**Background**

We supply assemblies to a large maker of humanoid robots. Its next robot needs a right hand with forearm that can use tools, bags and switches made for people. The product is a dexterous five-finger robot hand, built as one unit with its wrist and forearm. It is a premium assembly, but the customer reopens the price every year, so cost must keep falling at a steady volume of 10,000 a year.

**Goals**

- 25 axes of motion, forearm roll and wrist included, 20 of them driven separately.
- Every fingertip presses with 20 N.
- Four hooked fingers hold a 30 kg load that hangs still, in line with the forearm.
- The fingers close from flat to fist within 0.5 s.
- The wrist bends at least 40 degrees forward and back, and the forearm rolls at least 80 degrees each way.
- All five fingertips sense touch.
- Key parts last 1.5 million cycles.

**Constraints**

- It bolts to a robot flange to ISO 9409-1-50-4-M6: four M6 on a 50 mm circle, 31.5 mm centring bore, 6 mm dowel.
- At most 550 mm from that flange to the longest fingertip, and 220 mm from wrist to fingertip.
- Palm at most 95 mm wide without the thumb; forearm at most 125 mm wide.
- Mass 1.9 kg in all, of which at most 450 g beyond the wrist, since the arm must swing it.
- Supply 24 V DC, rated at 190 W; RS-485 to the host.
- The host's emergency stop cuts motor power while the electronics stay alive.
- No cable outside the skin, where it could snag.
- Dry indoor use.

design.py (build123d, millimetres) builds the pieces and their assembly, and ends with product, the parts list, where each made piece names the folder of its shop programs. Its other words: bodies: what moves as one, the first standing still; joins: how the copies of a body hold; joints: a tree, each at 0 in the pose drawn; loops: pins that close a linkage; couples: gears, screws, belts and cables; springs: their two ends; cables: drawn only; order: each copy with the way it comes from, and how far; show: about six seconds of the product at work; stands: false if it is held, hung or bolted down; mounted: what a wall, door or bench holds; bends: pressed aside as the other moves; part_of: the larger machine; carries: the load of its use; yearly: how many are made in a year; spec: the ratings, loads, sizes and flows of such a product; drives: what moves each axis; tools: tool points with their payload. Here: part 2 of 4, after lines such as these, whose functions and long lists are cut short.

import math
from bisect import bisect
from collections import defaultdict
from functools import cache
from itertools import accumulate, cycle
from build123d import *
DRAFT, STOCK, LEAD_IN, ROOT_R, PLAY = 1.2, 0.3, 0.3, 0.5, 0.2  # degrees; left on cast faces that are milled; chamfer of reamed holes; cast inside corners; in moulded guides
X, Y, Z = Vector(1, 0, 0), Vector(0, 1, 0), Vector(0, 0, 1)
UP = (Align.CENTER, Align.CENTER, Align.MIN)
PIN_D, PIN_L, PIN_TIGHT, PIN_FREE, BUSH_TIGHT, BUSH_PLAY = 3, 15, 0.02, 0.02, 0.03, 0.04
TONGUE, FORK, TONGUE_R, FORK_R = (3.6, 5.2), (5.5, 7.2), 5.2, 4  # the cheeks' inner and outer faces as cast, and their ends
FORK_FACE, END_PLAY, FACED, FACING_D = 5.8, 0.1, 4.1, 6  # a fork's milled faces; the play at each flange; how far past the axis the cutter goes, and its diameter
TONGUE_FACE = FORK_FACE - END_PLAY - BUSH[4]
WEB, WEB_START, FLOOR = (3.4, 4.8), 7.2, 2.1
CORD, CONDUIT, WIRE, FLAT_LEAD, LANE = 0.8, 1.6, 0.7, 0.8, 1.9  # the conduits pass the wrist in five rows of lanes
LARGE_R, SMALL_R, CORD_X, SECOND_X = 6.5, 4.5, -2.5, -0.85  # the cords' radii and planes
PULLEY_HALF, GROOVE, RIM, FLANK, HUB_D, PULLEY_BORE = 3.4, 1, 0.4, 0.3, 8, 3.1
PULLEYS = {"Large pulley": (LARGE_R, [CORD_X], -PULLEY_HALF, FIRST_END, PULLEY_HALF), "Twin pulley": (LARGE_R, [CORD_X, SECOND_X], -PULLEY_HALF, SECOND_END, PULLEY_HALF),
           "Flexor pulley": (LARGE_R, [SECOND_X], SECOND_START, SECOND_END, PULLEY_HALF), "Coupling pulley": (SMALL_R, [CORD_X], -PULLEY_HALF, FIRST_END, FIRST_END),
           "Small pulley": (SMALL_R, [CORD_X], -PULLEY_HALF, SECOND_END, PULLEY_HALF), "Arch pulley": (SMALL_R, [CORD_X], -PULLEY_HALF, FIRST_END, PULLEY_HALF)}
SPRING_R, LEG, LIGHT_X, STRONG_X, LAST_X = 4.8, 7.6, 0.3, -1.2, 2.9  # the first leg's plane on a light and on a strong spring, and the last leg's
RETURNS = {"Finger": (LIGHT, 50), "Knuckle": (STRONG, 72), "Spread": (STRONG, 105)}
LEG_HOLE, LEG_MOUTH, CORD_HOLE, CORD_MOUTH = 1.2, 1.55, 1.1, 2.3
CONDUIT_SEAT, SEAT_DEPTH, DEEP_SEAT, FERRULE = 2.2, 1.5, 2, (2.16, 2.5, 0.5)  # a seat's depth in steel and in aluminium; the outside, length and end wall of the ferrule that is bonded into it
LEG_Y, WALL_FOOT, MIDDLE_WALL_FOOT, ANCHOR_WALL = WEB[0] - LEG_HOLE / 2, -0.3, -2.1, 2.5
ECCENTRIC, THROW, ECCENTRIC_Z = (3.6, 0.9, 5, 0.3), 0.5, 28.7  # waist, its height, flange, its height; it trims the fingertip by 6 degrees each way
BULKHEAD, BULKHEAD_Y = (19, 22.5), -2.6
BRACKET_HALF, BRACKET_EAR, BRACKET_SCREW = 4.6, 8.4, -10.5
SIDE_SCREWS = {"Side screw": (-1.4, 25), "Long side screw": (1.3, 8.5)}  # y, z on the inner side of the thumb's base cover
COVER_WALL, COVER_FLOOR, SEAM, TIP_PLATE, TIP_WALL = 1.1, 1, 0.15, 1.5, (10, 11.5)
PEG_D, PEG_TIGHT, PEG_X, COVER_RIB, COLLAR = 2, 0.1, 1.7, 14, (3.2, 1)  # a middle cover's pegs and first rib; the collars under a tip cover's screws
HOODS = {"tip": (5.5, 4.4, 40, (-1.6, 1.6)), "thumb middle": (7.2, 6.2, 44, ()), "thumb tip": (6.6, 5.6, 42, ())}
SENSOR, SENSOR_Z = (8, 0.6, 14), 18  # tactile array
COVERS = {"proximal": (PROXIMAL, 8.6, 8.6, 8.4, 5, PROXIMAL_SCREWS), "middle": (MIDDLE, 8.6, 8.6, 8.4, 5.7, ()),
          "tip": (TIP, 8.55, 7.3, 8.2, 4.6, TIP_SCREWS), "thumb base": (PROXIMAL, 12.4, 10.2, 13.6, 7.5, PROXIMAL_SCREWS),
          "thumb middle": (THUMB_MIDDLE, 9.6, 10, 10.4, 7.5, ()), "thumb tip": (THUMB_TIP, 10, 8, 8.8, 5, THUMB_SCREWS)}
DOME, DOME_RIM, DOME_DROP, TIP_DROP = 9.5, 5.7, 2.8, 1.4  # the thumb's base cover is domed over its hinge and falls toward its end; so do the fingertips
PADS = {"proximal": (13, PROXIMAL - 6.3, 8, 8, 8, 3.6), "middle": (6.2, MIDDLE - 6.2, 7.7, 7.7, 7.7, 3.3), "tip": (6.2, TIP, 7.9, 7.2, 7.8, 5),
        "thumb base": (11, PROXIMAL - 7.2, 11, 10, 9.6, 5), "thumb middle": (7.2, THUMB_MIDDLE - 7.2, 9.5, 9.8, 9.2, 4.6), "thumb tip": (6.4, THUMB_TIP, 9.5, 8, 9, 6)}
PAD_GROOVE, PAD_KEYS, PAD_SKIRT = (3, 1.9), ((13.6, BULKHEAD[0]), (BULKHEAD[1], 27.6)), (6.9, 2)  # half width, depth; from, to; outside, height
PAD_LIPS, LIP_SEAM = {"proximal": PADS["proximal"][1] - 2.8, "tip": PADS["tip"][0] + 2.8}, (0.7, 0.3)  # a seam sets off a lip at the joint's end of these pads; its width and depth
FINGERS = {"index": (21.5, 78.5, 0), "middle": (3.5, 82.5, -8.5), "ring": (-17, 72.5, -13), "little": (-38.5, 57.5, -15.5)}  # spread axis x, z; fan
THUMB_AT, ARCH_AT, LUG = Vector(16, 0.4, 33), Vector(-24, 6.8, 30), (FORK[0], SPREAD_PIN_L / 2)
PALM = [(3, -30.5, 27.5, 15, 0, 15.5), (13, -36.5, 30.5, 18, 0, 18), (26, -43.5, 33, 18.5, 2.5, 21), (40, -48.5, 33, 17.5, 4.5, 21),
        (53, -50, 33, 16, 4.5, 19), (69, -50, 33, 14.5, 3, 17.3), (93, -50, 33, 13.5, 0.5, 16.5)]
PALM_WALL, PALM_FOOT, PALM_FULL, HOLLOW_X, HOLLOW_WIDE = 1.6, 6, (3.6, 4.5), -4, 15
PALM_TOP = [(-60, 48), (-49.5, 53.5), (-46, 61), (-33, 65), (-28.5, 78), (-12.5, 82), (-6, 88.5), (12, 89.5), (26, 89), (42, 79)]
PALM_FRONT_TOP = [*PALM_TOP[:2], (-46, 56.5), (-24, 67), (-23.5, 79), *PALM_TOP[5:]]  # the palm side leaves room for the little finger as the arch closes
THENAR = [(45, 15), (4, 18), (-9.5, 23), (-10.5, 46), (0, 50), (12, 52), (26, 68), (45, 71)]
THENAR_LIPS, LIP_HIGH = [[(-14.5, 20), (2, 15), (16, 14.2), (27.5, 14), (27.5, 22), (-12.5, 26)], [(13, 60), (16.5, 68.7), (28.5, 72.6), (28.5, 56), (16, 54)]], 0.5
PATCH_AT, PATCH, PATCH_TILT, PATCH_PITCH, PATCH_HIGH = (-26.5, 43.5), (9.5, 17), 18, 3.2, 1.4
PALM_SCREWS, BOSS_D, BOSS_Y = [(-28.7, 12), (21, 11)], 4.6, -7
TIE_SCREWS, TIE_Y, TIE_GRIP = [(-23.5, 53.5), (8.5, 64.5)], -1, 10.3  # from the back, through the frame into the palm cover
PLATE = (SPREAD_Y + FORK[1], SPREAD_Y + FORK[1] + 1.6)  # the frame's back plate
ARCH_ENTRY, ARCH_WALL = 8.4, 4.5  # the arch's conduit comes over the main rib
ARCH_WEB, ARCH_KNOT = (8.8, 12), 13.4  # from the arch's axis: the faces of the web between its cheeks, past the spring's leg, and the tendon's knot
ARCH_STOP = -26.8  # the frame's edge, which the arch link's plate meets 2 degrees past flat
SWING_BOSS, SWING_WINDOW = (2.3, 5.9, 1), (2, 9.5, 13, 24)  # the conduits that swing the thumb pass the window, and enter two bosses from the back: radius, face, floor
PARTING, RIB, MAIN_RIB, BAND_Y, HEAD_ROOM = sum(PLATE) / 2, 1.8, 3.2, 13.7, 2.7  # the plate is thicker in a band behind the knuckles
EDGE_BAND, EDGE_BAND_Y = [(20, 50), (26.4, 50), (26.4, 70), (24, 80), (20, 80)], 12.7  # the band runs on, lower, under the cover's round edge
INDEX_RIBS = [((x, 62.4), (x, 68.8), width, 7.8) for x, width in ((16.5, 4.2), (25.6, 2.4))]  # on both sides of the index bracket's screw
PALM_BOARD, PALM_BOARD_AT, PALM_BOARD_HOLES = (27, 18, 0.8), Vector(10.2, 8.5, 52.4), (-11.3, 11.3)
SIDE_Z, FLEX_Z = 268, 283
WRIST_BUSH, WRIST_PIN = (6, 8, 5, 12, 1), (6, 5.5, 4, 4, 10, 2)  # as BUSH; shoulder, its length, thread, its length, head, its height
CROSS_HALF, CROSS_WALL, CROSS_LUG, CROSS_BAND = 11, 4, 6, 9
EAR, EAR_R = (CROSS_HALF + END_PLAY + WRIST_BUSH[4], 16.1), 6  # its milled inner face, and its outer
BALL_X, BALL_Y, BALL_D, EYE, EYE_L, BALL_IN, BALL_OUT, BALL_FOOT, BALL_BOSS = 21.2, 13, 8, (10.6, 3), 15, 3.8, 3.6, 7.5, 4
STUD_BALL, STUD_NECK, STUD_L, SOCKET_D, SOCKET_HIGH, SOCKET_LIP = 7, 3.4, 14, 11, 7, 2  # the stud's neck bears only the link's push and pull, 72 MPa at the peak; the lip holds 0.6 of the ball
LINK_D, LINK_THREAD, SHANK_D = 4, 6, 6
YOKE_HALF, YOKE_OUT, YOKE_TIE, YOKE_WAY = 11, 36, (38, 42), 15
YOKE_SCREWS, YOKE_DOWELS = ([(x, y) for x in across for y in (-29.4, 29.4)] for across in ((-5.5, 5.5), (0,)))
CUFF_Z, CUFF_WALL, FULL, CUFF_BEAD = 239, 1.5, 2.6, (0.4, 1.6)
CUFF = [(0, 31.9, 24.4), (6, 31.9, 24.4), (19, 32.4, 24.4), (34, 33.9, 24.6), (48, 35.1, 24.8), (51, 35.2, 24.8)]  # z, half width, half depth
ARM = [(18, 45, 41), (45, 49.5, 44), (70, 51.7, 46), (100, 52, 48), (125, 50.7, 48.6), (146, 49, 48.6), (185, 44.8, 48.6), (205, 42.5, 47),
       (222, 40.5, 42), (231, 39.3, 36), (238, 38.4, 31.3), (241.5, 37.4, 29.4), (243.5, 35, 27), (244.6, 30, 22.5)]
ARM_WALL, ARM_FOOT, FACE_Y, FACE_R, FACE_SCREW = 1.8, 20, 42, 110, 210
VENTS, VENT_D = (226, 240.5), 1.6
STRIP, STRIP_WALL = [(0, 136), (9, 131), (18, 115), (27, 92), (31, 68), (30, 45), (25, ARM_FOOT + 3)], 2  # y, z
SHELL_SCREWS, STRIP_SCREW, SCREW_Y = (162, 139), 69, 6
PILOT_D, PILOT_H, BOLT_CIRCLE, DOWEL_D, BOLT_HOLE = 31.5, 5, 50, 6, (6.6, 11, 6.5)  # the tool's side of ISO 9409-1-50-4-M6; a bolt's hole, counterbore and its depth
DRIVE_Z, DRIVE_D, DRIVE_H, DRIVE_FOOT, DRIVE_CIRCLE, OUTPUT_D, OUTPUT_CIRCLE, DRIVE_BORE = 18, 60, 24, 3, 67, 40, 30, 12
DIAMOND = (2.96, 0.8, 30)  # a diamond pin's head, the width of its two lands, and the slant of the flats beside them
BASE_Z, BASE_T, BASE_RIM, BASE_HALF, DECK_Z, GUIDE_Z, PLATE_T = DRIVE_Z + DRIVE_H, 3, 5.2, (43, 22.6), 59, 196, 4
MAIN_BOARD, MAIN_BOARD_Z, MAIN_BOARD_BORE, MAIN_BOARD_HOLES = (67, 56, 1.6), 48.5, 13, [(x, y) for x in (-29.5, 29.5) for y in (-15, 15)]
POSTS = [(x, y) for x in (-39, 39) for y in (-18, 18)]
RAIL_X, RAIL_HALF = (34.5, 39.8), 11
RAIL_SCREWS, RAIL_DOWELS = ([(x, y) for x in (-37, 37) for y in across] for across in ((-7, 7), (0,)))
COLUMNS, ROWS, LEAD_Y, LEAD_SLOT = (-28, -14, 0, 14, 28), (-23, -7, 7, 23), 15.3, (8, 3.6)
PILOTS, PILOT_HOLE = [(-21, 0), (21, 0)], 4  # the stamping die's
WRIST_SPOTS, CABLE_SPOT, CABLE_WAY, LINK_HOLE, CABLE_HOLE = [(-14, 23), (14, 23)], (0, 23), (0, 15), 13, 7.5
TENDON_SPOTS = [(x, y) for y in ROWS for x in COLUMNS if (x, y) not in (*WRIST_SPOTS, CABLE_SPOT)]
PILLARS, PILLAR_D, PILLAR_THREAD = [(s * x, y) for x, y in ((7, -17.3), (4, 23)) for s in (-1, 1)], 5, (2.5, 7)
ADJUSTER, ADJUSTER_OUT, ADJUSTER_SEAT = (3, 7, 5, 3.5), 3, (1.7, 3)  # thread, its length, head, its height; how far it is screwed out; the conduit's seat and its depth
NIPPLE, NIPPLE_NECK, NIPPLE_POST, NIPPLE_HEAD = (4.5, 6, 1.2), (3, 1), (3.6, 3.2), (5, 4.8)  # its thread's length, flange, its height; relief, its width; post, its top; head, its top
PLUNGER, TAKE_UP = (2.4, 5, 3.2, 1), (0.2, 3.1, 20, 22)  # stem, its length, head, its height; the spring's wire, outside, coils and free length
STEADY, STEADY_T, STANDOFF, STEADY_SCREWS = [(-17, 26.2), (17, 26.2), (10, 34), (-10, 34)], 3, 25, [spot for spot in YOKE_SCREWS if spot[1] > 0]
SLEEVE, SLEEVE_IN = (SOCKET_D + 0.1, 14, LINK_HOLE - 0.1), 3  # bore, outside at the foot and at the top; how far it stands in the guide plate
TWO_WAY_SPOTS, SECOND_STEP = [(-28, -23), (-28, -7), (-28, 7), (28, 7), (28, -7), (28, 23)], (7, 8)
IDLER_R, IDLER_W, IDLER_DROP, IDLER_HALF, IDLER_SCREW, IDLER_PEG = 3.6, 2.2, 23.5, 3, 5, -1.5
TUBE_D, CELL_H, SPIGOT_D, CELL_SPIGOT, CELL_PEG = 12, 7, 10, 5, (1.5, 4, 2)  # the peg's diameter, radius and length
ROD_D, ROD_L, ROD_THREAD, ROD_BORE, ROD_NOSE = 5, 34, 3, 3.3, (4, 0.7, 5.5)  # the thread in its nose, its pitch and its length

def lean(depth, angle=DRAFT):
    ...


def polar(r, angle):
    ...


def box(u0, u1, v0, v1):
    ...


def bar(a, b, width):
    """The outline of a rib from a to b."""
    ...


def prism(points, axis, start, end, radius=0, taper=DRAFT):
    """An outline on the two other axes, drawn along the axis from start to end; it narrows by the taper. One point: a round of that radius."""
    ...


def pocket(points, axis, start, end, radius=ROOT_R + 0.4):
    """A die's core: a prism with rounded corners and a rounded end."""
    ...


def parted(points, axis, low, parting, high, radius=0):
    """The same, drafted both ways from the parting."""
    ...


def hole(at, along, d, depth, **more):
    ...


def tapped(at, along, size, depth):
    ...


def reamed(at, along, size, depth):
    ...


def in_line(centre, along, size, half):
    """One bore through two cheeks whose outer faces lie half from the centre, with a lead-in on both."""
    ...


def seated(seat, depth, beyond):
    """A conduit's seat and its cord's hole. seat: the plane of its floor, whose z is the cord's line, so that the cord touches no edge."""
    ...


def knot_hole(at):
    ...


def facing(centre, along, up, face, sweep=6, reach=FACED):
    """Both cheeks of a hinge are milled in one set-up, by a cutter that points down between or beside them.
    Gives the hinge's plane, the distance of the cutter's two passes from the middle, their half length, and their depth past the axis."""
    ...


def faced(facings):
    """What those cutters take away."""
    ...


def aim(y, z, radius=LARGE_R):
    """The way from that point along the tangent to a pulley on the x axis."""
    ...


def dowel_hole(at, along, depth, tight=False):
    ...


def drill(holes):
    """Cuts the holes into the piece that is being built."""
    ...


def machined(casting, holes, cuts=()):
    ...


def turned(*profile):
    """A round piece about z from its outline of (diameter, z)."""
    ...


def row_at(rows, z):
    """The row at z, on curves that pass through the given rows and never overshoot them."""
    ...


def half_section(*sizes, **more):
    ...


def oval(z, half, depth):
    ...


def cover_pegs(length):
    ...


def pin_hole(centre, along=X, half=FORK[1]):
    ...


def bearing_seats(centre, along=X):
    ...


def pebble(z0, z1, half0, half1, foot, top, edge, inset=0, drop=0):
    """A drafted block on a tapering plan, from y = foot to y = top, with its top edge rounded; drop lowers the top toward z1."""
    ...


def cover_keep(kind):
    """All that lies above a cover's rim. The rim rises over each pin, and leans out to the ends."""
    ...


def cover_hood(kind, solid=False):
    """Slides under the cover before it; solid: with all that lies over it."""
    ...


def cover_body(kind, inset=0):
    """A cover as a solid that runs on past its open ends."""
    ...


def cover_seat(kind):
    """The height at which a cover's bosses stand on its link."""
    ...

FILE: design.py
def mould_cover(kind):
    length, _, _, top, _, screws = COVERS[kind]
    seat = cover_seat(kind)
    with BuildPart() as room:
        add(cover_body(kind, COVER_WALL))
        for x, z in screws:  # bosses; a close pair is bridged
            add(prism([(x, z)], "y", top, seat, 2.7), mode=Mode.SUBTRACT)
            if 0 < x < 3.2:
                add(prism(box(-x, x, z - 1.5, z + 1.5), "y", top, seat), mode=Mode.SUBTRACT)
        if not screws:  # two ribs, and two pegs that are pressed into the link; it is prised off to change the tendon
            for z in (COVER_RIB, length - WEB_START - 1):
                add(prism(box(-12, 12, z - 0.65, z + 0.65), "y", top, seat), mode=Mode.SUBTRACT)
            for spot in cover_pegs(length):
                add(prism([spot], "y", top, seat, (PEG_D + PEG_TIGHT) / 2 + lean(top - seat)) + prism([spot], "y", seat, 2.3, (PEG_D + PEG_TIGHT) / 2, 0), mode=Mode.SUBTRACT)
        if kind == "thumb base":  # a rib from the wall to the link on each side of a side screw
            for y, z in [(y, z + side) for y, z in SIDE_SCREWS.values() for side in (-1.6, 1.6)]:
                add(prism(box(FORK[1] - 0.25, 14, z - 0.85, z + 0.85), "y", top, y - 1.8), mode=Mode.SUBTRACT)
        if kind in HOODS:
            radius, half = HOODS[kind][:2]
            add(prism(box(-half, half, -1, 1.5), "y", top, radius), mode=Mode.SUBTRACT)
    with BuildPart() as cover:
        add(cover_body(kind))
        add(room.part, mode=Mode.SUBTRACT)
        add(cover_keep(kind), mode=Mode.INTERSECT)
        if kind in HOODS:
            add(cover_hood(kind))
        for spot in screws:
            add(prism([spot], "y", top + 0.5, seat + COVER_FLOOR, 1.65 + lean(top - seat)), mode=Mode.SUBTRACT)
            add(prism([spot], "y", top, WEB[1] - 1, 0.9, taper=0), mode=Mode.SUBTRACT)
    return cover.part


def pad_cores(kind):
    """The room for the cords and the sensor's lead; in a fingertip, for the sensor."""
    if "tip" not in kind:
        return prism(box(-PAD_GROOVE[0], PAD_GROOVE[0], 0, PADS[kind][1] + 5), "y", -FORK_R, -FORK_R - PAD_GROOVE[1])
    half, reach = SENSOR[0] / 2 + 0.1, SENSOR[2] / 2 + 0.1
    return prism(box(-half, half, SENSOR_Z - reach, SENSOR_Z + reach), "y", 0, -SENSOR[1]) + prism(box(0.8, 2.8, 0, SENSOR_Z), "y", 0, -1.2)


def pad_keys(kind):
    """On a fork link: blocks that fill its channel up to the web and lean on its bulkhead. On a middle link: skirts that lie on its cheeks. All are bonded."""
    if "middle" in kind:
        spans, top = [(TONGUE[1], PAD_SKIRT[0], PADS[kind][0] + 2.5, PADS[kind][1] - 2.5)], PAD_SKIRT[1]
    else:
        back = lean(WEB[0] + FORK_R)
        spans, top = [(PAD_GROOVE[0] + 0.1, FORK[0] + lean(FORK_R), z0 + back * (z0 not in BULKHEAD) - back, z1 + back) for z0, z1 in PAD_KEYS], WEB[0]
    keys = []
    for x0, x1, z0, z1 in spans:
        for s in (1, -1):
            with BuildPart() as key:
                add(prism(box(*sorted((s * x0, s * x1)), z0, z1), "y", -FORK_R, top, 1 if "middle" not in kind else 0.6))
                if "middle" not in kind:
                    fillet(key.faces().sort_by(Axis.Y)[-1].edges(), ROOT_R + 0.1)
            keys.append(key.part)
    return keys


def pad_body(kind, inset=0):
    *plan, top, edge = PADS[kind]
    return pebble(*plan, 0, -top, edge, inset, TIP_DROP) if "tip" in kind else pebble(*plan, -FORK_R, -top, edge, inset)


def make_pad(kind):
    with BuildPart() as pad:
        add(pad_body(kind))
        if kind in PAD_LIPS:
            wide, deep = LIP_SEAM
            add(prism(box(-9, 9, PAD_LIPS[kind] - wide / 2, PAD_LIPS[kind] + wide / 2), "y", -FORK_R - 0.5, -9, taper=0) - pad_body(kind, deep), mode=Mode.SUBTRACT)
        add(pad_cores(kind), mode=Mode.SUBTRACT)
        if "tip" not in kind:
            add(pad_keys(kind))
    return pad.part


# ---------------------------------------------------------------- the hinge's insides

def sheave(radius, grooves, *profile):
    """A wheel from its outline of (diameter, z), with a round-bottomed groove in each of those planes."""
    with BuildPart() as wheel:
        with BuildSketch(Plane.XZ):
            Polygon(*[(d / 2, z) for d, z in profile], align=None)
            with Locations(*[(radius - CORD / 2 + GROOVE, z) for z in grooves]):
                SlotOverall(2 * GROOVE, GROOVE, mode=Mode.SUBTRACT)
        revolve(axis=Axis.Z)
    return wheel.part


def make_pulley(name):
    """Runs hard-anodised and greased on the pin; its hub is the spring's arbor."""
    radius, grooves, start, shoulder, end = PULLEYS[name]
    rim, hub = 2 * (radius + RIM), [(HUB_D, shoulder), (HUB_D, end - 0.3), (HUB_D - 0.6, end)] * (end > shoulder)
    return sheave(radius, grooves, (PULLEY_BORE, start), (rim, start), (rim, shoulder), *hub, (PULLEY_BORE, end))


def make_ferrule():
    """Is crimped on a conduit's end, and stands on its seat's floor at z = 0."""
    outside, length, wall = FERRULE
    return turned((CONDUIT, -length), (outside, -length), (outside, 0), (CORD + 0.2, 0), (CORD + 0.2, -wall), (CONDUIT, -wall))


def spring_line(kind, angle):
    """The wire from the leg on the fixed link to the leg on the moving one, with the hinge bent by angle."""
    _, turns, first_x, slope = RETURNS[kind][0]
    wound = 360 * turns + 2 * slope + angle
    count = round(wound / 20)
    coil = [Vector(first_x + (LAST_X - first_x) * k / count, *polar(SPRING_R, wound * k / count - slope)) for k in range(count + 1)]
    ways = [Vector(0, *polar(1, a + 90)) for a in (-slope, slope + angle)]
    return coil[0] - ways[0] * LEG, coil, coil[-1] + ways[1] * LEG, ways


def make_spring(kind, angle):
    first, coil, last, ways = spring_line(kind, angle)
    with BuildPart() as spring:
        with BuildLine():
            Line(first, coil[0])
            add(Edge.make_spline(coil, ways, scale=False))
            Line(coil[-1], last)
        with BuildSketch(Plane(first, z_dir=ways[0])):
            Circle(RETURNS[kind][0][0] / 2)
        sweep()
    return spring.part


def make_bush(bore, outside, width, flange, thick):
    """Its flange is at the top; drawn as large as it is before it is pressed in."""
    bore, outside = bore + BUSH_PLAY, outside + BUSH_TIGHT
    return turned((bore, 0), (outside - 0.4, 0), (outside, 0.3), (outside, width - thick), (flange, width - thick), (flange, width), (bore + 0.4, width), (bore, width - 0.2))


def make_cord_eccentric():
    """Takes the coupling cord's eye. It is turned by its knurled flange until the fingertip lies on its gauge, and clamped by its screw."""
    waist, high, flange, thick = ECCENTRIC
    return machined(turned((0, 0), (waist, 0), (waist, high), (flange, high), (flange, high + thick), (0, high + thick)), [eccentric_hole()])


def eccentric_hole():
    return hole((THROW, 0, ECCENTRIC[1] + ECCENTRIC[3]), -Z, 1.7, 2.5)


def make_pin(d, length):
    return turned((0, 0), (0.8 * d, 0), (d, 0.1 * d), (d, length - 0.1 * d), (0.8 * d, length), (0, length))


def make_diamond_pin(shank, length):
    """A dowel whose head is relieved along x, so that it only clocks the piece that goes over it."""
    head, land, slant = DIAMOND
    tip = math.sqrt(head ** 2 - land ** 2) / 2 + lean(land / 2, 90 - slant)
    waist = lean(tip, slant)
    with BuildPart() as pin:
        add(turned((0, 0), (PIN_D - 2 * LEAD_IN, 0), (PIN_D, LEAD_IN), (PIN_D, shank), (head, shank), (head, length - LEAD_IN), (head - 2 * LEAD_IN, length), (0, length)))
        with BuildSketch(Plane.XY.offset(shank)):
            Circle(PIN_D)
            Polygon((waist, 0), (0, tip), (-waist, 0), (0, -tip), align=None, mode=Mode.SUBTRACT)
        extrude(amount=length - shank, mode=Mode.SUBTRACT)
    return pin.part


def make_tactile_array():
    with BuildPart() as array:
        Box(*SENSOR)
    return array.part


def make_screw(d, length, head, high, dome=0.1):
    """Socket, pan and button heads: dome is the share of the head's height that is rounded off."""
    with BuildPart() as screw:
        add(turned((0, -length), (0.76 * d, -length), (d, 0.12 * d - length), (d, 0), (head, 0), (head, high * (1 - dome)), (head - 2.4 * high * dome, high), (0, high)))
        with BuildSketch(Plane.XY.offset(high)):
            RegularPolygon((0.45 if dome < 0.3 else 0.3) * d, 6, major_radius=False)
        extrude(amount=-0.55 * high, mode=Mode.SUBTRACT)
    return screw.part


def make_sunk_screw(d, length, head):
    with BuildPart() as screw:
        add(turned((0, -length), (0.8 * d, -length), (d, 0.1 * d - length), (d, (d - head) / 2), (head, 0), (0, 0)))
        with BuildSketch():
            RegularPolygon(0.3 * d, 6, major_radius=False)
        extrude(amount=-0.4 * d, mode=Mode.SUBTRACT)
    return screw.part


def make_thin_nut():
    with BuildPart() as nut:
        with BuildSketch():
            RegularPolygon(5.5 / 2, 6, major_radius=False)
            Circle(1.5, mode=Mode.SUBTRACT)
        extrude(amount=1.5)
    return nut.part


# ---------------------------------------------------------------- palm

def finger_place(name):
    x, z, fan = FINGERS[name]
    return Pos(x, 0, z) * Rot(0, fan, 0)


def on_finger(name, x, z):
    spot = (finger_place(name) * Pos(x, 0, z)).position
    return spot.X, spot.Z


@cache
def palm_body(side, inset=0):
    """The palm side (-1) or the back (1), from the seam at y = 0; a negative inset lies outside."""
    sections = []
    for k in range(13):
        z, x0, x1, front, hollow, back = row_at(PALM, PALM[0][0] + (PALM[-1][0] - PALM[0][0]) * k / 12)
        depth = (front if side < 0 else back) - inset
        sections.append(half_section(z, x0 + inset, x1 - inset, side * depth, PALM_FULL[side > 0], hollow * (side < 0), spans=24))
    return Solid.make_loft(sections)


def palm_cuts(side):
    """What is cut from a palm cover: above the knuckles, below the wrist and, on the palm side, the thumb's window."""
    outlines = [((PALM_FRONT_TOP if side < 0 else PALM_TOP) + [(42, 110), (-60, 110)], 4), (box(-60, 45, -10, PALM_FOOT), 0)] + [(THENAR, 4)] * (side < 0)
    return [prism(points, "y", 0, 40 * side, radius) for points, radius in outlines]


def palm_bosses(side):
    """A cover's sunk screws: the spot, where the boss meets the frame, and the floor of its counterbore."""
    if side < 0:
        return [(spot, BOSS_Y, BOSS_Y - 1.5) for spot in PALM_SCREWS]
    return [(spot, foot, foot + 1) for spots, foot in ((PALM_SCREWS, PLATE[1]), (TIE_SCREWS, BAND_Y)) for spot in spots]


def make_palm_cover(side):
    with BuildPart() as room:
        add(palm_body(side, PALM_WALL))
        add([prism([spot], "y", 22 * side, foot, 3.6) for spot, foot, _ in palm_bosses(side)], mode=Mode.SUBTRACT)
        if side < 0:
            add([prism([spot], "y", -22, TIE_Y, BOSS_D / 2 + 0.2) for spot in TIE_SCREWS], mode=Mode.SUBTRACT)
    with BuildPart() as cover:
        add(palm_body(side))
        if side < 0:
            add([prism(outline, "y", -2, -22, 1.5) & palm_body(side, -LIP_HIGH) for outline in THENAR_LIPS])
        add(room.part, mode=Mode.SUBTRACT)
        add(palm_cuts(side), mode=Mode.SUBTRACT)
        add([prism([spot], "y", 22 * side, floor, 2.15 + lean(22 - abs(floor))) + prism([spot], "y", floor + side, 0, 1.2, 0) for spot, _, floor in palm_bosses(side)], mode=Mode.SUBTRACT)
        if side < 0:
            add([prism([spot], "y", TIE_Y, TIE_Y - TIE_GRIP, 0.88, 0.5) for spot in TIE_SCREWS], mode=Mode.SUBTRACT)
    return cover.part


def make_palm_patch():
    """The ribbed rubber pad on the heel of the palm."""
    at = Plane.XZ.shift_origin((PATCH_AT[0], 0, PATCH_AT[1]))
    with BuildPart() as grooves:
        with BuildSketch(at):
            with Locations(Rot(0, 0, PATCH_TILT + 20)):
                with GridLocations(0, PATCH_PITCH, 1, 9):
                    Rectangle(4 * PATCH[0], 1.2)
        extrude(amount=30)
        add(palm_body(-1, -0.6 * PATCH_HIGH), mode=Mode.SUBTRACT)
    with BuildPart() as patch:
        with BuildSketch(at.offset(2)):
            Ellipse(*PATCH, rotation=PATCH_TILT)
        extrude(amount=25)
        add(palm_body(-1, -PATCH_HIGH), mode=Mode.INTERSECT)
        add(palm_body(-1), mode=Mode.SUBTRACT)
        add(grooves.part, mode=Mode.SUBTRACT)
    return patch.part


def frame_lugs(centre, toward, wall=0):
    """The fork of an upright hinge, standing on the back plate; its lugs run on as walls for that length, and flare toward the plate."""
    grow, reach = lean(PARTING - centre.Y), centre.X + FORK_R + wall
    with BuildPart() as lugs:
        for s in (1, -1):
            add(prism(box(centre.X - 12, reach + 8, *sorted((centre.Z + s * (LUG[0] - grow), centre.Z + s * (LUG[1] + grow)))), "y", PARTING, centre.Y - 6))
        with BuildSketch(Plane.XY.offset(centre.Z)):
            with Locations((centre.X, centre.Y)):
                Circle(FORK_R)
            if wall:
                Polygon(*box(centre.X, reach, centre.Y - FORK_R, centre.Y), align=None)
            Polygon((centre.X - FORK_R, centre.Y), (reach, centre.Y), (reach + toward, PARTING), (centre.X - FORK_R - grow, PARTING), align=None)
        extrude(amount=12, both=True, mode=Mode.INTERSECT)
    return lugs.part


def back_band(outline, fingers, top=BAND_Y):
    """Thickens the plate behind knuckle brackets, and leaves room for their screws' heads."""
    with BuildPart() as band:
        add(prism(outline, "y", PARTING, top, 1.5))
        for name in fingers:
            add(prism([on_finger(name, 0, BRACKET_SCREW)], "y", PLATE[1], BAND_Y + 1, HEAD_ROOM, -DRAFT), mode=Mode.SUBTRACT)
    return band.part


def swing_seats():
    return [Plane((THUMB_AT.X + x, SWING_BOSS[1] + SWING_BOSS[2], THUMB_AT.Z - CORD_X), z_dir=-Y) for x in (-LARGE_R, LARGE_R)]


def arch_seat():
    along = aim(-ARCH_ENTRY, -WEB_START, SMALL_R)
    return Plane(ARCH_AT + Vector(WEB_START, -ARCH_ENTRY, CORD_X), z_dir=(-along.Z, along.Y, 0)).offset(DEEP_SEAT + 0.4 - (ARCH_WALL + 0.2) / along.Z)


def cast_palm_frame():
    """A ribbed back plate with the wrist's ears, the forks of thumb and arch, and the covers' bosses."""
    notch, grow = FORK[0] - lean(PARTING - ARCH_AT.Y), lean(PARTING)
    edge, low, high = ARCH_AT.X + WEB_START, ARCH_AT.Z - notch, ARCH_AT.Z + notch
    outline = [(-28, 9.4), (23.2, 8.5), (26.6, 23), (27, 60), (27, 82.5), (13, 85), (3, 87), (-10, 79), (-23, 76), (-27, 68), (ARCH_STOP, 56), (ARCH_STOP, 42), (-28.4, 39), (-28.4, high),
               (edge - 1.2, high), (edge, high - 1.2), (edge, low + 1.2), (edge - 1.2, low), (-28.4, low), (-31.4, 15), (-30.9, 11.2)]
    ribs = [((-14.2, 11.5), (-9, 34), 4.4, 0), ((-9.6, 33), (-5.4, 63), MAIN_RIB, 0), ((14, 17), (25, 25.4), 4.6, 3), ((25.2, 23.6), (25.4, 64), 2.6, -0.5),
            ((-5.5, 63.4), (26.4, 63.4), MAIN_RIB, 7), (TIE_SCREWS[0], (-6.4, 54), RIB, 7.5), ((-19, 37), TIE_SCREWS[0], RIB, 7), ((-5.3, 60), (-5.3, 79), 3, 7.8), ((13.1, 63), (13.1, 81), 3.6, 8.6)]
    band = [(-26, 48.5), (23, 48.5), (23, 82.4), (13, 84.3), (3, 86.2), (-9.8, 78.3), (-22.5, 75.3), (-26, 68)]
    with BuildPart() as frame:
        add(parted(outline, "y", PLATE[0], PARTING, PLATE[1]))
        add([prism(box(*SWING_WINDOW), "y", PARTING, end, 2.5, -DRAFT) for end in (PLATE[0] - 1, PLATE[1] + 1)], mode=Mode.SUBTRACT)
        add([prism(bar(a, b, width), "y", PARTING, top) for a, b, width, top in ribs + INDEX_RIBS])
        add(back_band(band, ("index", "middle", "ring")))
        add(back_band(EDGE_BAND, ("index",), EDGE_BAND_Y))
        for s in (1, -1):
            with BuildPart(mode=Mode.ADD):
                add(parted(box(*sorted((s * (EAR[0] - STOCK - grow), s * (EAR[1] + grow))), -9, 26), "y", -9, PARTING, 18))
                add([prism(box(*sorted((s * EAR[1], s * (BALL_X - BALL_IN))), -BALL_BOSS, BALL_BOSS), "y", PARTING, end, taper=0.5) for end in (BALL_Y - BALL_BOSS, 18)])
                with BuildSketch(Plane.YZ):
                    Circle(EAR_R)
                    Polygon((-EAR_R, 0), (0, -EAR_R), (PARTING, -EAR_R - 0.3), (BALL_Y + BALL_BOSS, -2.6), (BALL_Y + BALL_BOSS, 2.2), (BALL_Y + 1.5, 5.6), (PLATE[1], 22), (2.5, 21), (-5.2, 3), align=None)
                extrude(amount=20, both=True, mode=Mode.INTERSECT)
        add(frame_lugs(THUMB_AT, 4))
        add(frame_lugs(ARCH_AT, 0.3, 10))
        add(prism(box(THUMB_AT.X - LARGE_R, THUMB_AT.X + LARGE_R, THUMB_AT.Z - 6.5, THUMB_AT.Z + 6.5), "y", PARTING, THUMB_AT.Y + WEB_START + 1))
        add([prism([(seat.origin.X, seat.origin.Z)], "y", PARTING, SWING_BOSS[1], SWING_BOSS[0]) for seat in swing_seats()])
        for reach, top in ((6, 0), (ARCH_WALL, ARCH_AT.Y - ARCH_ENTRY - 3.8)):  # seat of the arch's conduit and spring
            add(prism(box(edge - 0.2, edge + reach + 0.3, ARCH_AT.Z + CORD_X - 3.7, ARCH_AT.Z + CORD_X + 2.8), "y", PARTING, top))
        add([prism([spot], "y", PARTING, top, BOSS_D / 2) for spots, top in ((PALM_SCREWS, BOSS_Y), (TIE_SCREWS, TIE_Y)) for spot in spots])
        add([prism([(PALM_BOARD_AT.X + x, PALM_BOARD_AT.Z)], "y", PARTING, PALM_BOARD_AT.Y, 2) for x in PALM_BOARD_HOLES])
    return frame.part


def bracket_screw(name):
    x, z = on_finger(name, 0, BRACKET_SCREW)
    return Vector(x, PLATE[1], z)


def bracket_seat(name):
    """The holes for a knuckle bracket's screw and for the end of its spread pin."""
    x, z, _ = FINGERS[name]
    return [hole(bracket_screw(name), -Y, 2.7, 2.6), hole((x, BAND_Y, z), -Y, PIN_D + 0.1, BAND_Y - PLATE[0] + 1.2)]


def frame_facings():
    return [facing((0, 0, 0), X, -Z, EAR[0], EAR_R + 0.3, EAR_R + 0.3), facing(THUMB_AT, Z, -Y, FORK_FACE, FACED), facing(ARCH_AT, Z, -X, FORK_FACE)]


def frame_holes():
    deep = PLATE[1] - SWING_BOSS[1] - SWING_BOSS[2]
    swings = [h for seat in swing_seats() for h in (hole(seat.offset(-deep).origin, -Y, 3.2, deep - DEEP_SEAT), *seated(seat, deep, 1.5))]
    return [*in_line((0, 0, 0), X, WRIST_BUSH[1], EAR[1]), *[tapped((s * (BALL_X - BALL_IN), BALL_Y, 0), -X * s, 4, 7) for s in (1, -1)],
            pin_hole(THUMB_AT, -Z, LUG[1])[-1], pin_hole(ARCH_AT, Z, LUG[1])[-1], *swings,
            *seated(arch_seat(), DEEP_SEAT + 1.4, 4), hole(ARCH_AT + Vector(WEB_START - 0.2, LEG_Y, STRONG_X), X, LEG_HOLE, 2.6),
            *[h for name in ("index", "middle", "ring") for h in bracket_seat(name)], *[hole((x, BAND_Y, z), -Y, 2.4, BAND_Y - TIE_Y + 1) for x, z in TIE_SCREWS],
            *[tapped((x, y, z), Y * way, 2, 5.5) for x, z in PALM_SCREWS for y, way in ((BOSS_Y, 1), (PLATE[1], -1))],
            *[tapped(PALM_BOARD_AT + X * x, Y, 1.6, 4.2) for x in PALM_BOARD_HOLES]]


def make_palm_frame():
    return machined(cast_palm_frame(), frame_holes(), faced(frame_facings()))

def mould_arch_link():
    """The little finger's metacarpal: a tongue on the arch axis and a plate for its bracket."""
    grow, edge, stop = lean(PARTING - ARCH_AT.Y), ARCH_AT.X - WEB_START, ARCH_STOP - PLAY
    web, tail = (ARCH_AT.X - face for face in ARCH_WEB)
    low, high = ARCH_AT.Z - TONGUE[1] - grow, ARCH_AT.Z + TONGUE[1] + grow
    with BuildPart() as link:
        for s in (1, -1):
            add(parted(box(-40, -15, *sorted((ARCH_AT.Z + s * (TONGUE[0] - grow), ARCH_AT.Z + s * (TONGUE[1] + grow)))), "y", 0, PARTING, 13))
        add(prism(box(-40, web, low + 1, high - 1), "y", PARTING, 0))
        with BuildSketch(Plane.XY.offset(ARCH_AT.Z)):
            with Locations((ARCH_AT.X, ARCH_AT.Y)):
                Circle(TONGUE_R)
            Polygon((ARCH_AT.X + TONGUE_R, ARCH_AT.Y), (ARCH_AT.X + TONGUE_R + grow, PARTING), (ARCH_AT.X + TONGUE_R - 1, ARCH_AT.Y + TONGUE_R), (edge, PLATE[1]), (tail + 0.5, PLATE[1]),
                    (tail, PARTING), (tail + 0.2, 3.4), (ARCH_AT.X, ARCH_AT.Y - TONGUE_R), align=None)
        extrude(amount=9, both=True, mode=Mode.INTERSECT)
        add(parted([(edge, low), (edge, high + 3), (stop, 44), (stop, 53), (-32.8, 62.5), (-43.4, 60.6), (-42, 42), (ARCH_AT.X - ARCH_KNOT - 1.6, low)], "y", PLATE[0], PARTING, PLATE[1]))
        add(prism(bar((edge - 1.4, high - 1), (-30, 46.5), RIB), "y", PARTING, 3.4))
        add(back_band([(edge - 0.8, high + 1), (-29.2, 44), (-29.6, 53), (-33.2, 61.6), (-41.4, 60.2), (-39.6, 43), (-35, high + 1)], ("little",)))
        with BuildSketch(Plane.XY.offset(ARCH_AT.Z + CORD_X)):  # the tendon lies on the plate's round edge
            Polygon(*box(edge - (PLATE[1] - PARTING), edge + 0.5, PLATE[0] - 0.5, PLATE[1] + 0.5), align=None)
            with Locations((edge - (PLATE[1] - PARTING), PARTING)):
                Circle(PLATE[1] - PARTING, mode=Mode.SUBTRACT)
        extrude(amount=0.8, both=True, mode=Mode.SUBTRACT)
    return link.part


def arch_facings():
    return [facing(ARCH_AT, Z, X, TONGUE_FACE)]


def arch_holes():
    return [*bearing_seats(ARCH_AT, Z), *bracket_seat("little"), knot_hole((ARCH_AT.X - ARCH_KNOT, PLATE[1], ARCH_AT.Z + CORD_X))]


def make_arch_link():
    return machined(mould_arch_link(), arch_holes(), faced(arch_facings()))


def make_palm_board():
    with BuildPart() as board:
        with BuildSketch():
            RectangleRounded(*PALM_BOARD[:2], 1.5)
            with Locations(*[(x, 0) for x in PALM_BOARD_HOLES]):
                Circle(0.9, mode=Mode.SUBTRACT)
        extrude(amount=PALM_BOARD[2])
    return board.part


# ---------------------------------------------------------------- wrist

def mould_wrist_cross():
    """A square ring for the conduits, with two lugs down for the side bend and two up for flexion."""
    rise = FLEX_Z - SIDE_Z
    mid, out, inside = rise / 2, CROSS_HALF + STOCK + lean(rise), CROSS_HALF - CROSS_WALL
    with BuildPart() as cross:
        add(parted(box(-out, out, -out, out), "z", -CROSS_LUG, mid, rise + CROSS_LUG, 2.5))
        add(prism(box(-inside - 0.2, inside + 0.2, -inside - 0.2, inside + 0.2), "z", mid, -12, 2, -DRAFT), mode=Mode.SUBTRACT)
        add(prism(box(-inside - 0.2, inside + 0.2, -inside - 0.2, inside + 0.2), "z", mid, rise + 12, 2, -DRAFT), mode=Mode.SUBTRACT)
        for plane, z, way in ((Plane.XZ, 0, 1), (Plane.YZ, rise, -1)):
            with BuildSketch(plane):
                with Locations((0, z)):
                    Circle(CROSS_LUG)
                shoulder = mid - way * CROSS_BAND / 2
                Polygon((-CROSS_LUG, z), (CROSS_LUG, z), (CROSS_LUG + 0.8, shoulder), (14, shoulder), (14, z + way * 40), (-14, z + way * 40), (-14, shoulder), (-CROSS_LUG - 0.8, shoulder), align=None)
            extrude(amount=20, both=True, mode=Mode.INTERSECT)
    return cross.part


def cross_holes():
    return [tapped(Z * z + along * (s * CROSS_HALF), -along * s, WRIST_PIN[2], CROSS_WALL + 1.5) for z, along in ((0, Y), (FLEX_Z - SIDE_Z, X)) for s in (1, -1)]


def make_wrist_cross():
    faces = [prism(box(-20, 20, -20, 40), axis, s * CROSS_HALF, s * 20, taper=0) for axis in "xy" for s in (1, -1)]
    return machined(mould_wrist_cross(), cross_holes(), faces)


def cast_wrist_yoke():
    """An A-frame on the guide plate, whose ears carry the side bend; heights from its soles."""
    axis, wall, knee = SIDE_Z - GUIDE_Z - PLATE_T, EAR[1] - EAR[0], FACE_SCREW - GUIDE_Z - PLATE_T + 3
    half = [(EAR[0] - STOCK, YOKE_TIE[1]), (EAR[0] - STOCK, axis + 9), (EAR[1], axis + 9), (EAR[1], YOKE_TIE[1] + 2), (YOKE_OUT, knee + 1), (YOKE_OUT, -STOCK),
            (YOKE_OUT - 9.4, -STOCK), (YOKE_OUT - 9.4, 5), (YOKE_OUT - wall + 0.4, 5), (YOKE_OUT - wall + 0.4, knee), (15.5, YOKE_TIE[0])]
    with BuildPart() as yoke:
        add(parted(half + [(-y, z) for y, z in half[::-1]], "x", -YOKE_HALF, 0, YOKE_HALF))
        with BuildSketch(Plane.XZ):
            with Locations((0, axis)):
                Circle(EAR_R)
            Polygon((-EAR_R, axis), (-YOKE_HALF, YOKE_TIE[1]), (-YOKE_HALF, -1), (YOKE_HALF, -1), (YOKE_HALF, YOKE_TIE[1]), (EAR_R, axis), align=None)
        extrude(amount=40, both=True, mode=Mode.INTERSECT)
    return yoke.part


def yoke_holes():
    axis, screw = SIDE_Z - GUIDE_Z - PLATE_T, FACE_SCREW - GUIDE_Z - PLATE_T
    return [*in_line((0, 0, axis), Y, WRIST_BUSH[1], EAR[1]), hole((0, 0, YOKE_TIE[0] - 0.5), Z, YOKE_WAY, 10), *[dowel_hole((*spot, 0), Z, 6.5) for spot in YOKE_DOWELS],
            *[tapped((x, y, 0), Z, 3, 6.2) for x, y in YOKE_SCREWS], *[tapped((0, s * YOKE_OUT, screw), -Y * s, 2.5, 4.8) for s in (1, -1)]]


def yoke_facings():
    return [facing((0, 0, SIDE_Z - GUIDE_Z - PLATE_T), Y, Z, EAR[0], 8, EAR_R + 0.3)]


def make_wrist_yoke():
    return machined(cast_wrist_yoke(), yoke_holes(), [prism(box(-20, 20, -40, 40), "z", 0, -2, taper=0), *faced(yoke_facings())])


def make_wrist_pin():
    """A shoulder screw: its shoulder is drawn tight on the cross's face, and runs in the ear's bush."""
    shoulder, length, d, reach, head, high = WRIST_PIN
    with BuildPart() as pin:
        add(turned((0, -reach), (d - 0.8, -reach), (d, 0.4 - reach), (d, 0), (shoulder, 0), (shoulder, length), (head, length), (head, length + high - 0.4), (head - 0.8, length + high), (0, length + high)))
        with BuildSketch(Plane.XY.offset(length + high)):
            RegularPolygon(1.5, 6, major_radius=False)
        extrude(amount=-2.5, mode=Mode.SUBTRACT)
    return pin.part


def make_push_link(length):
    """A bar that is threaded at each end, and screwed home in the ball stud and the rod end."""
    end = [(0, 0), (LINK_D - 1, 0), (LINK_D, 0.5)]
    return turned(*end, *[(d, length - z) for d, z in end[::-1]])


def make_ball_stud():
    """It turns with the link."""
    with BuildPart() as stud:
        add(turned((0, 0), (STUD_NECK, 0), (STUD_NECK, 4.5), (SHANK_D, 6.5), (SHANK_D, STUD_L), (LINK_D, STUD_L), (LINK_D, STUD_L - LINK_THREAD), (0, STUD_L - LINK_THREAD)))
        Sphere(STUD_BALL / 2)
    return stud.part


def make_ball_socket():
    """Screws into the rod's nose, and slides in the steady as a crosshead."""
    foot, end, d = -SOCKET_HIGH, -SOCKET_HIGH - NIPPLE[0], ROD_NOSE[0]
    with BuildPart() as socket:
        add(turned((0, end), (d - 0.8, end), (d, end + 0.4), (d, foot), (SOCKET_D - 1, foot), (SOCKET_D, foot + 0.5), (SOCKET_D, SOCKET_LIP - 0.5), (SOCKET_D - 1, SOCKET_LIP), (0, SOCKET_LIP)))
        Sphere(STUD_BALL / 2 + 0.03, mode=Mode.SUBTRACT)
    return socket.part


def make_rod_end():
    """The eye of a rod end; its shank points to -z."""
    with BuildPart() as eye:
        Cylinder(EYE[0] / 2, EYE[1], rotation=(0, 90, 0))
        add(turned((0, -4), (2.6, -4), (SHANK_D, -8.5), (SHANK_D, -EYE_L), (LINK_D, -EYE_L), (LINK_D, LINK_THREAD - EYE_L), (0, LINK_THREAD - EYE_L)))
        Sphere(BALL_D / 2 + 0.03, mode=Mode.SUBTRACT)
    return eye.part


def make_rod_end_ball():
    """With its spacers; the wide one lies on the palm frame's ear."""
    with BuildPart() as ball:
        Sphere(BALL_D / 2)
        add(turned((0, -BALL_IN), (BALL_FOOT, -BALL_IN), (BALL_FOOT, 0.25 - BALL_IN), (5.2, -3.1), (5.2, BALL_OUT), (0, BALL_OUT)))
        Cylinder(2.02, 12, mode=Mode.SUBTRACT)
    return ball.part


def cuff_body(inset=0, over=0):
    top = CUFF[-1][0]
    return Solid.make_loft([oval(z + over * (2 * z / top - 1), half - inset, depth - inset) for z, half, depth in (row_at(CUFF, top * k / 8) for k in range(9))])


def make_cuff():
    """A soft sleeve with a bead at its rim; its foot is caught between the shells' lip and ledge."""
    (top, half, depth), (proud, high) = CUFF[-1], CUFF_BEAD
    with BuildPart() as cuff:
        add(cuff_body())
        add(Solid.extrude(Face(oval(0, CUFF[0][1] + 1.6, CUFF[0][2] + 1.6)), Z * 2))
        add(Solid.extrude(Face(oval(top - high, half + proud, depth + proud)), Z * high))
        add(cuff_body(CUFF_WALL, 1), mode=Mode.SUBTRACT)
    return cuff.part


# ---------------------------------------------------------------- forearm

ARM_LEVELS = [*range(18, 220, 14), 223, 230, 235, 238.5, 241, 242.6, 243.6, 244.2, 244.6]


@cache
def arm_body(inset=0):
    """The front half of the forearm, or the room inside it."""
    sections = []
    for level in ARM_LEVELS:
        z, half, depth = row_at(ARM, level)
        _, next_half, next_depth = row_at(ARM, level - 0.1)
        side, front = Vector(0.1, next_half - half).normalized(), Vector(0.1, next_depth - depth).normalized()
        sink = inset * (side.Y + front.Y) / 2
        sections.append(half_section(z - sink, inset * side.X - half, half - inset * side.X, inset * front.X - depth, FULL, spans=12))
    with BuildPart() as body:
        add(Solid.make_loft(sections))
        with Locations((0, FACE_R - FACE_Y, 0)):  # the shield-shaped face
            Cylinder(FACE_R - inset, 300, align=UP, rotation=(0, 0, 90), mode=Mode.INTERSECT)
    return body.part


@cache
def strip_body(out):
    return Solid.make_loft([oval(z, half + out, depth + out) for z, half, depth in (row_at(ARM, level) for level in ARM_LEVELS[:10])])


def on_side(y, z, out=0):
    """A plane that touches the right side of the forearm; its z points outward."""
    def spot(y, z):
        _, half, depth = row_at(ARM, z)
        rise = abs(y) / depth
        return Vector((half - lean(depth, 1.5) * rise) * (1 - rise ** FULL) ** (1 / FULL), y, z)
    normal = (spot(y + 0.1, z) - spot(y - 0.1, z)).cross(spot(y, z + 0.1) - spot(y, z - 0.1))
    return Plane(spot(y, z), z_dir=normal).offset(out)


def shell_cuts():
    """The mouth for the cuff, and the open foot."""
    return [Solid.extrude(Face(oval(CUFF_Z - 1, CUFF[0][1] + 0.1, CUFF[0][2] + 0.1)), Z * 60), prism(box(-70, 70, -30, ARM_FOOT), "y", 0, -70, taper=-DRAFT)]


def mould_forearm_shell():
    with BuildPart() as room:
        add(arm_body(ARM_WALL))
        add(prism([(0, FACE_SCREW)], "y", -FACE_Y - 1, -YOKE_OUT, 4.4), mode=Mode.SUBTRACT)
        add(prism(box(-9, 9, CUFF_Z - 1.6, CUFF_Z + 0.1), "y", -CUFF[0][2] - 8, -CUFF[0][2] - 0.3), mode=Mode.SUBTRACT)  # a ledge under the cuff's foot
    with BuildPart() as shell:
        add(arm_body())
        add(room.part, mode=Mode.SUBTRACT)
        for cut in shell_cuts():
            add(cut, mode=Mode.SUBTRACT)
        add(prism([(0, FACE_SCREW)], "y", -FACE_Y - 1, -YOKE_OUT - 2, 2.7), mode=Mode.SUBTRACT)
        add(prism([(0, FACE_SCREW)], "y", -FACE_Y - 1, -30, 1.4, taper=0), mode=Mode.SUBTRACT)
        add([prism([(0, z)], "y", -FACE_Y - 1, -27, VENT_D / 2, 0) for z in VENTS], mode=Mode.SUBTRACT)
    return shell.part


def shell_holes():
    planes = [on_side(-SCREW_Y, z, 0.3) for z in (*SHELL_SCREWS, STRIP_SCREW)]
    return [hole((s * p.origin.X, p.origin.Y, p.origin.Z), (-s * p.z_dir.X, -p.z_dir.Y, -p.z_dir.Z), 2.8, 4) for p in planes for s in (1, -1)]


def make_forearm_shell():
    """The front and the rear shell are alike."""
    return machined(mould_forearm_shell(), shell_holes())


def mould_side_strip():
    right = STRIP[1:]
    with BuildPart() as strip:
        with BuildSketch(Plane.YZ.offset(30)):
            with BuildLine():
                Spline(*[(-y, z) for y, z in right[::-1]], STRIP[0], *right)
                Line(right[-1], (-right[-1][0], right[-1][1]))
            make_face()
        extrude(amount=30)
        add(strip_body(STRIP_WALL), mode=Mode.INTERSECT)
        add(strip_body(0.05), mode=Mode.SUBTRACT)
    return strip.part


def strip_holes():
    return [hole(p.origin, -p.z_dir, 2.8, 4) for p in (on_side(y, STRIP_SCREW, STRIP_WALL + 0.3) for y in (-SCREW_Y, SCREW_Y))]


def make_side_strip():
    return machined(mould_side_strip(), strip_holes())


def rail_seats():
    return [on_side(y, z, -ARM_WALL) for z in (*SHELL_SCREWS, STRIP_SCREW) for y in (-SCREW_Y, SCREW_Y)]


def cast_side_rail():
    """A channel between the cylinder plate and the guide plate, with bosses that reach out to the shells."""
    low, high = DECK_Z + PLATE_T, GUIDE_Z
    with BuildPart() as rail:
        add(prism(box(-RAIL_HALF, RAIL_HALF, low - STOCK, high + STOCK), "x", *RAIL_X))
        add(pocket(box(RIB - RAIL_HALF, RAIL_HALF - RIB, low + 9, high - 9), "x", RAIL_X[1], RAIL_X[0] + RIB, 2), mode=Mode.SUBTRACT)
        for seat in rail_seats():
            with BuildPart(mode=Mode.ADD):
                add(prism([(seat.origin.Y * 0.95, seat.origin.Z)], "x", RAIL_X[0] + 1, seat.origin.X + 2, 3.4))
                split(bisect_by=seat, keep=Keep.BOTTOM)
    return rail.part


def rail_holes():
    ends = ((DECK_Z + PLATE_T, Z), (GUIDE_Z, -Z))
    return [*[tapped((x, y, z), along, 3, 5.5) for x, y in RAIL_SCREWS if x > 0 for z, along in ends], *[dowel_hole((*RAIL_DOWELS[1], z), along, 6, tight=True) for z, along in ends],
            *[tapped(seat.origin, -seat.z_dir, 2.5, 5) for seat in rail_seats()]]


def make_side_rail():
    return machined(cast_side_rail(), rail_holes(), [prism(box(30, 50, -20, 20), "z", z, z + s, taper=0) for z, s in ((DECK_Z + PLATE_T, -1), (GUIDE_Z, 1))])


DECK_OUTLINE = [(sx * x, sy * y) for sx, sy, step in ((1, 1, 1), (-1, 1, -1), (-1, -1, 1), (1, -1, -1)) for x, y in [(44, 21), (34, 29)][::step]]
GUIDE_OUTLINE = [(sx * x, sy * y) for sx, sy, step in ((1, 1, 1), (-1, 1, -1), (-1, -1, 1), (1, -1, -1)) for x, y in [(40.2, 10), (32.5, 26.5), (13, 35.5)][::step]]
DECK_HOLES = TENDON_SPOTS + WRIST_SPOTS + POSTS + RAIL_SCREWS
DECK_SLOTS = [(x, y) for x in COLUMNS for y in (-LEAD_Y, LEAD_Y)]
CORNER_R, CLEAR_M3, CLEAR_PILLAR = 5, 3.4, 2.7


def cylinder_place(x, y):
    """Its board faces outward."""
    return Pos(x, y) * Rot(0, 0, math.copysign(90, y))


def idler_place(x, y):
    """Its x points from the cylinder to the second adjuster, and its origin lies over the idler."""
    return Pos(x, y) * Rot(0, 0, math.degrees(math.atan2(*SECOND_STEP[::-1])) + 180 * (x > 0)) * Pos(math.hypot(*SECOND_STEP) - IDLER_R, 0)


def plan(place, x, y):
    return tuple(round(v, 3) for v in (place * Pos(x, y)).position)[:2]


def second_spot(spot):
    return plan(idler_place(*spot), IDLER_R, 0)


ADJUSTER_SPOTS = TENDON_SPOTS + [second_spot(spot) for spot in TWO_WAY_SPOTS]


def deck_holes():
    """For the force sensors' pegs, the pillars' screws and the rails' dowels."""
    return [*[hole((*plan(cylinder_place(*spot), 0, CELL_PEG[1]), PLATE_T), -Z, CELL_PEG[0] + 0.05, PLATE_T + 1) for spot in TENDON_SPOTS + WRIST_SPOTS],
            *[hole((*spot, PLATE_T), -Z, CLEAR_PILLAR, PLATE_T + 1) for spot in PILLARS], *[dowel_hole((*spot, PLATE_T), -Z, PLATE_T + 2) for spot in RAIL_DOWELS]]


def make_cylinder_plate():
    with BuildPart() as plate:
        with BuildSketch() as outline:
            Polygon(*DECK_OUTLINE, align=None)
            fillet(outline.vertices(), CORNER_R)
            with Locations(*DECK_HOLES):
                Circle(CLEAR_M3 / 2, mode=Mode.SUBTRACT)
            with Locations(*PILOTS):
                Circle(PILOT_HOLE / 2, mode=Mode.SUBTRACT)
            with Locations(*DECK_SLOTS):
                SlotOverall(*LEAD_SLOT, mode=Mode.SUBTRACT)
        extrude(amount=PLATE_T)
        drill(deck_holes())
    return plate.part


def guide_holes():
    plain = [(spot, CLEAR_M3) for spot in RAIL_SCREWS + YOKE_SCREWS] + [(spot, LINK_HOLE) for spot in WRIST_SPOTS] + [(CABLE_WAY, CABLE_HOLE)] + [(spot, CLEAR_PILLAR) for spot in PILLARS]
    plain += [(plan(idler_place(*spot), 0, y), d) for spot in TWO_WAY_SPOTS for y, d in ((IDLER_SCREW, 2.2), (IDLER_PEG, PEG_D + 0.1))]
    return [*[hole((*spot, PLATE_T), -Z, d, PLATE_T + d / 2) for spot, d in plain], *[tapped((*spot, PLATE_T), -Z, 3, PLATE_T + 1) for spot in ADJUSTER_SPOTS],
            *[dowel_hole((*spot, PLATE_T), -Z, PLATE_T + 2, tight=spot in YOKE_DOWELS) for spot in RAIL_DOWELS + YOKE_DOWELS]]


def make_guide_plate():
    with BuildPart() as plate:
        with BuildSketch() as outline:
            Polygon(*GUIDE_OUTLINE, align=None)
            fillet(outline.vertices(), CORNER_R)
        extrude(amount=PLATE_T)
        drill(guide_holes())
    return plate.part


def make_grommet():
    """It is slit, and goes round the cable after the plug has passed the hole; so do the oval ones."""
    lip = CABLE_HOLE + 1.4
    return turned((2.5, -1), (lip, -1), (lip, 0), (CABLE_HOLE, 0), (CABLE_HOLE, PLATE_T), (lip, PLATE_T), (lip - 0.8, PLATE_T + 1), (2.5, PLATE_T + 1))


def make_oval_grommet():
    long, wide = LEAD_SLOT
    with BuildPart() as grommet:
        for z, high, size in ((-0.8, 0.8, (long + 1.6, wide + 1.6)), (0, PLATE_T, LEAD_SLOT), (PLATE_T, 0.7, (long + 1.6, wide - 0.3))):
            with BuildSketch(Plane.XY.offset(z)):
                SlotOverall(*size)
                SlotOverall(long - 1.4, wide - 1.4, mode=Mode.SUBTRACT)
            extrude(amount=high)
    return grommet.part


def make_pillar():
    (d, depth), length = PILLAR_THREAD, GUIDE_Z - DECK_Z - PLATE_T
    end = [(0, depth + 2), (d - 0.45, depth + 1.6), (d - 0.45, depth), (d, depth), (d, 0), (PILLAR_D - 0.4, 0), (PILLAR_D, 0.2)]
    return turned(*end, *[(d, length - z) for d, z in end[::-1]])


def mould_rod_steady():
    """Two sleeves on a bar. They guide the ball sockets over the whole stroke, and take the push links' side force into the guide plate and the standoffs."""
    (bore, foot, spigot), shoulder = SLEEVE, STEADY_T + STANDOFF
    top = shoulder + SLEEVE_IN
    with BuildPart() as steady:
        add(prism(STEADY, "z", 0, STEADY_T, 1))
        with Locations(*WRIST_SPOTS):
            add(turned((0, 0), (foot, 0), (spigot + 0.05, shoulder), (spigot - 0.05, top - 0.3), (spigot - 0.5, top), (0, top)))
        for spots, d in ((WRIST_SPOTS, bore - 1), (STEADY_SCREWS, 3.2)):
            add([prism([spot], "z", 0, top, d / 2, -0.7) for spot in spots], mode=Mode.SUBTRACT)
    return steady.part


def steady_holes():
    return [reamed((*spot, 0), Z, SLEEVE[0], STEADY_T + STANDOFF + SLEEVE_IN + 4.5) for spot in WRIST_SPOTS]


def make_rod_steady():
    return machined(mould_rod_steady(), steady_holes())


def make_standoff():
    """Hangs from its stud, which also holds the yoke."""
    with BuildPart() as standoff:
        with BuildSketch():
            RegularPolygon(5.5 / 2, 6, major_radius=False)
        extrude(amount=-STANDOFF)
        add(turned((0, 0), (3, 0), (3, 7.6), (2.2, 8), (0, 8)))
        drill([hole((0, 0, -STANDOFF), Z, 3, 7)])
    return standoff.part


def make_tendon_nipple():
    """Is threaded on its knotted tendon, and screwed into the rod's nose by its knurled head. A second tendon is tied round its post, and lies over the flange."""
    d, (length, flange, high), (neck, relief), (post, waist), (head, top) = ROD_NOSE[0], NIPPLE, NIPPLE_NECK, NIPPLE_POST, NIPPLE_HEAD
    return turned((CORD_HOLE, -length), (d - 0.8, -length), (d, 0.4 - length), (d, -relief), (neck, -relief), (neck, 0), (flange, 0), (flange, high - 0.5), (flange - 1, high),
                  (post, high), (post, waist), (head, waist), (head, top), (CORD_HOLE, top))


def make_plunger():
    """The tendon's knot lies under its head. Any pull draws its stem up against the nipple; when the tendon goes slack, the spring sends it down the rod's bore."""
    stem, length, head, high = PLUNGER
    return turned((CORD_HOLE, -length - high), (head, -length - high), (head, -length), (stem, -length), (stem, 0), (CORD_HOLE, 0))


def make_slack_spring():
    wire, outside, _, _ = TAKE_UP
    return turned(*box(outside - 2 * wire, outside, 0, PLUNGER[1]))


def cast_idler_block():
    """A forked post under the guide plate, which the second tendon presses against it. Its foot narrows, to clear the next rod's nipple."""
    slot, fork, foot, end = IDLER_W / 2 + 0.1, IDLER_R + RIM + 0.6 - IDLER_DROP, -IDLER_DROP - IDLER_HALF, IDLER_SCREW + 2.2
    outline = [(-IDLER_HALF, 0), (end, 0), (end, -6), (IDLER_HALF, -9), (IDLER_HALF, foot), (slot, foot), (slot, fork), (-slot, fork), (-slot, foot), (-IDLER_HALF, foot)]
    half = IDLER_R - CORD + 0.1
    with BuildPart() as block:
        add(prism(outline, "x", -half, half, taper=0))
        add(prism([(-half, -9), (half, -9), (half, IDLER_HALF), (1.7, end), (-1.7, end), (-half, IDLER_HALF)], "z", 1, foot - 1, 1.5, 0), mode=Mode.INTERSECT)
        add(prism([(0, IDLER_PEG)], "z", -1, 2, PEG_D / 2, 0))
    return block.part


def idler_holes():
    return [*pin_hole((0, 0, -IDLER_DROP), Y, IDLER_HALF), tapped((0, IDLER_SCREW, 0), -Z, 2, 5)]


def make_idler_block():
    return machined(cast_idler_block(), idler_holes())


def make_idler():
    """Runs greased on its pin."""
    return sheave(IDLER_R, [0], *box(PULLEY_BORE, 2 * (IDLER_R + RIM), -IDLER_W / 2, IDLER_W / 2))


def make_adjuster():
    """A hollow screw that seats a conduit; screwed out, it tightens the tendon."""
    (d, length, head, high), (seat, depth) = ADJUSTER, ADJUSTER_SEAT
    return turned((CORD_HOLE, -length), (d - 0.8, -length), (d, 0.4 - length), (d, 0), (head, 0), (head, high), (seat, high), (seat, high - depth), (CORD_HOLE, high - depth))


def cast_forearm_base():
    """Turns with the roll drive, and carries the main board and the cage."""
    long, wide = BASE_HALF
    with BuildPart() as base:
        add(prism(box(-long, long, -wide, wide), "z", 0, BASE_RIM, 5))
        add(pocket([(0, 0)], "z", BASE_RIM + 1, BASE_T, OUTPUT_D / 2 - 1), mode=Mode.SUBTRACT)  # room for the screws' heads
        add(pocket(box(-33, 0, -8, 8), "z", BASE_RIM + 1, BASE_T, 3), mode=Mode.SUBTRACT)  # and for the supply socket's pins
        for spots, top, radius in ((POSTS, DECK_Z, 3.6), (RAIL_DOWELS, DECK_Z, 3.3), (MAIN_BOARD_HOLES, MAIN_BOARD_Z, 2.9)):
            add([prism([spot], "z", 1, top - BASE_Z, radius) for spot in spots])
        add(prism([(0, 0)], "z", BASE_T, 0, DRIVE_BORE / 2 - STOCK), mode=Mode.SUBTRACT)
    return base.part


def circle_spots(d, count, first=0):
    return [polar(d / 2, first + 360 * k / count) for k in range(count)]


OUTPUT_SCREWS, OUTPUT_DOWELS = circle_spots(OUTPUT_CIRCLE, 6, 30), circle_spots(OUTPUT_CIRCLE, 2)
DRIVE_SCREWS, DRIVE_DOWELS = circle_spots(DRIVE_CIRCLE, 4, 45), circle_spots(DRIVE_CIRCLE, 2)
BOLTS, (ADAPTER_DOWEL, ARM_DOWEL) = circle_spots(BOLT_CIRCLE, 4, 45), circle_spots(BOLT_CIRCLE, 2, 90)
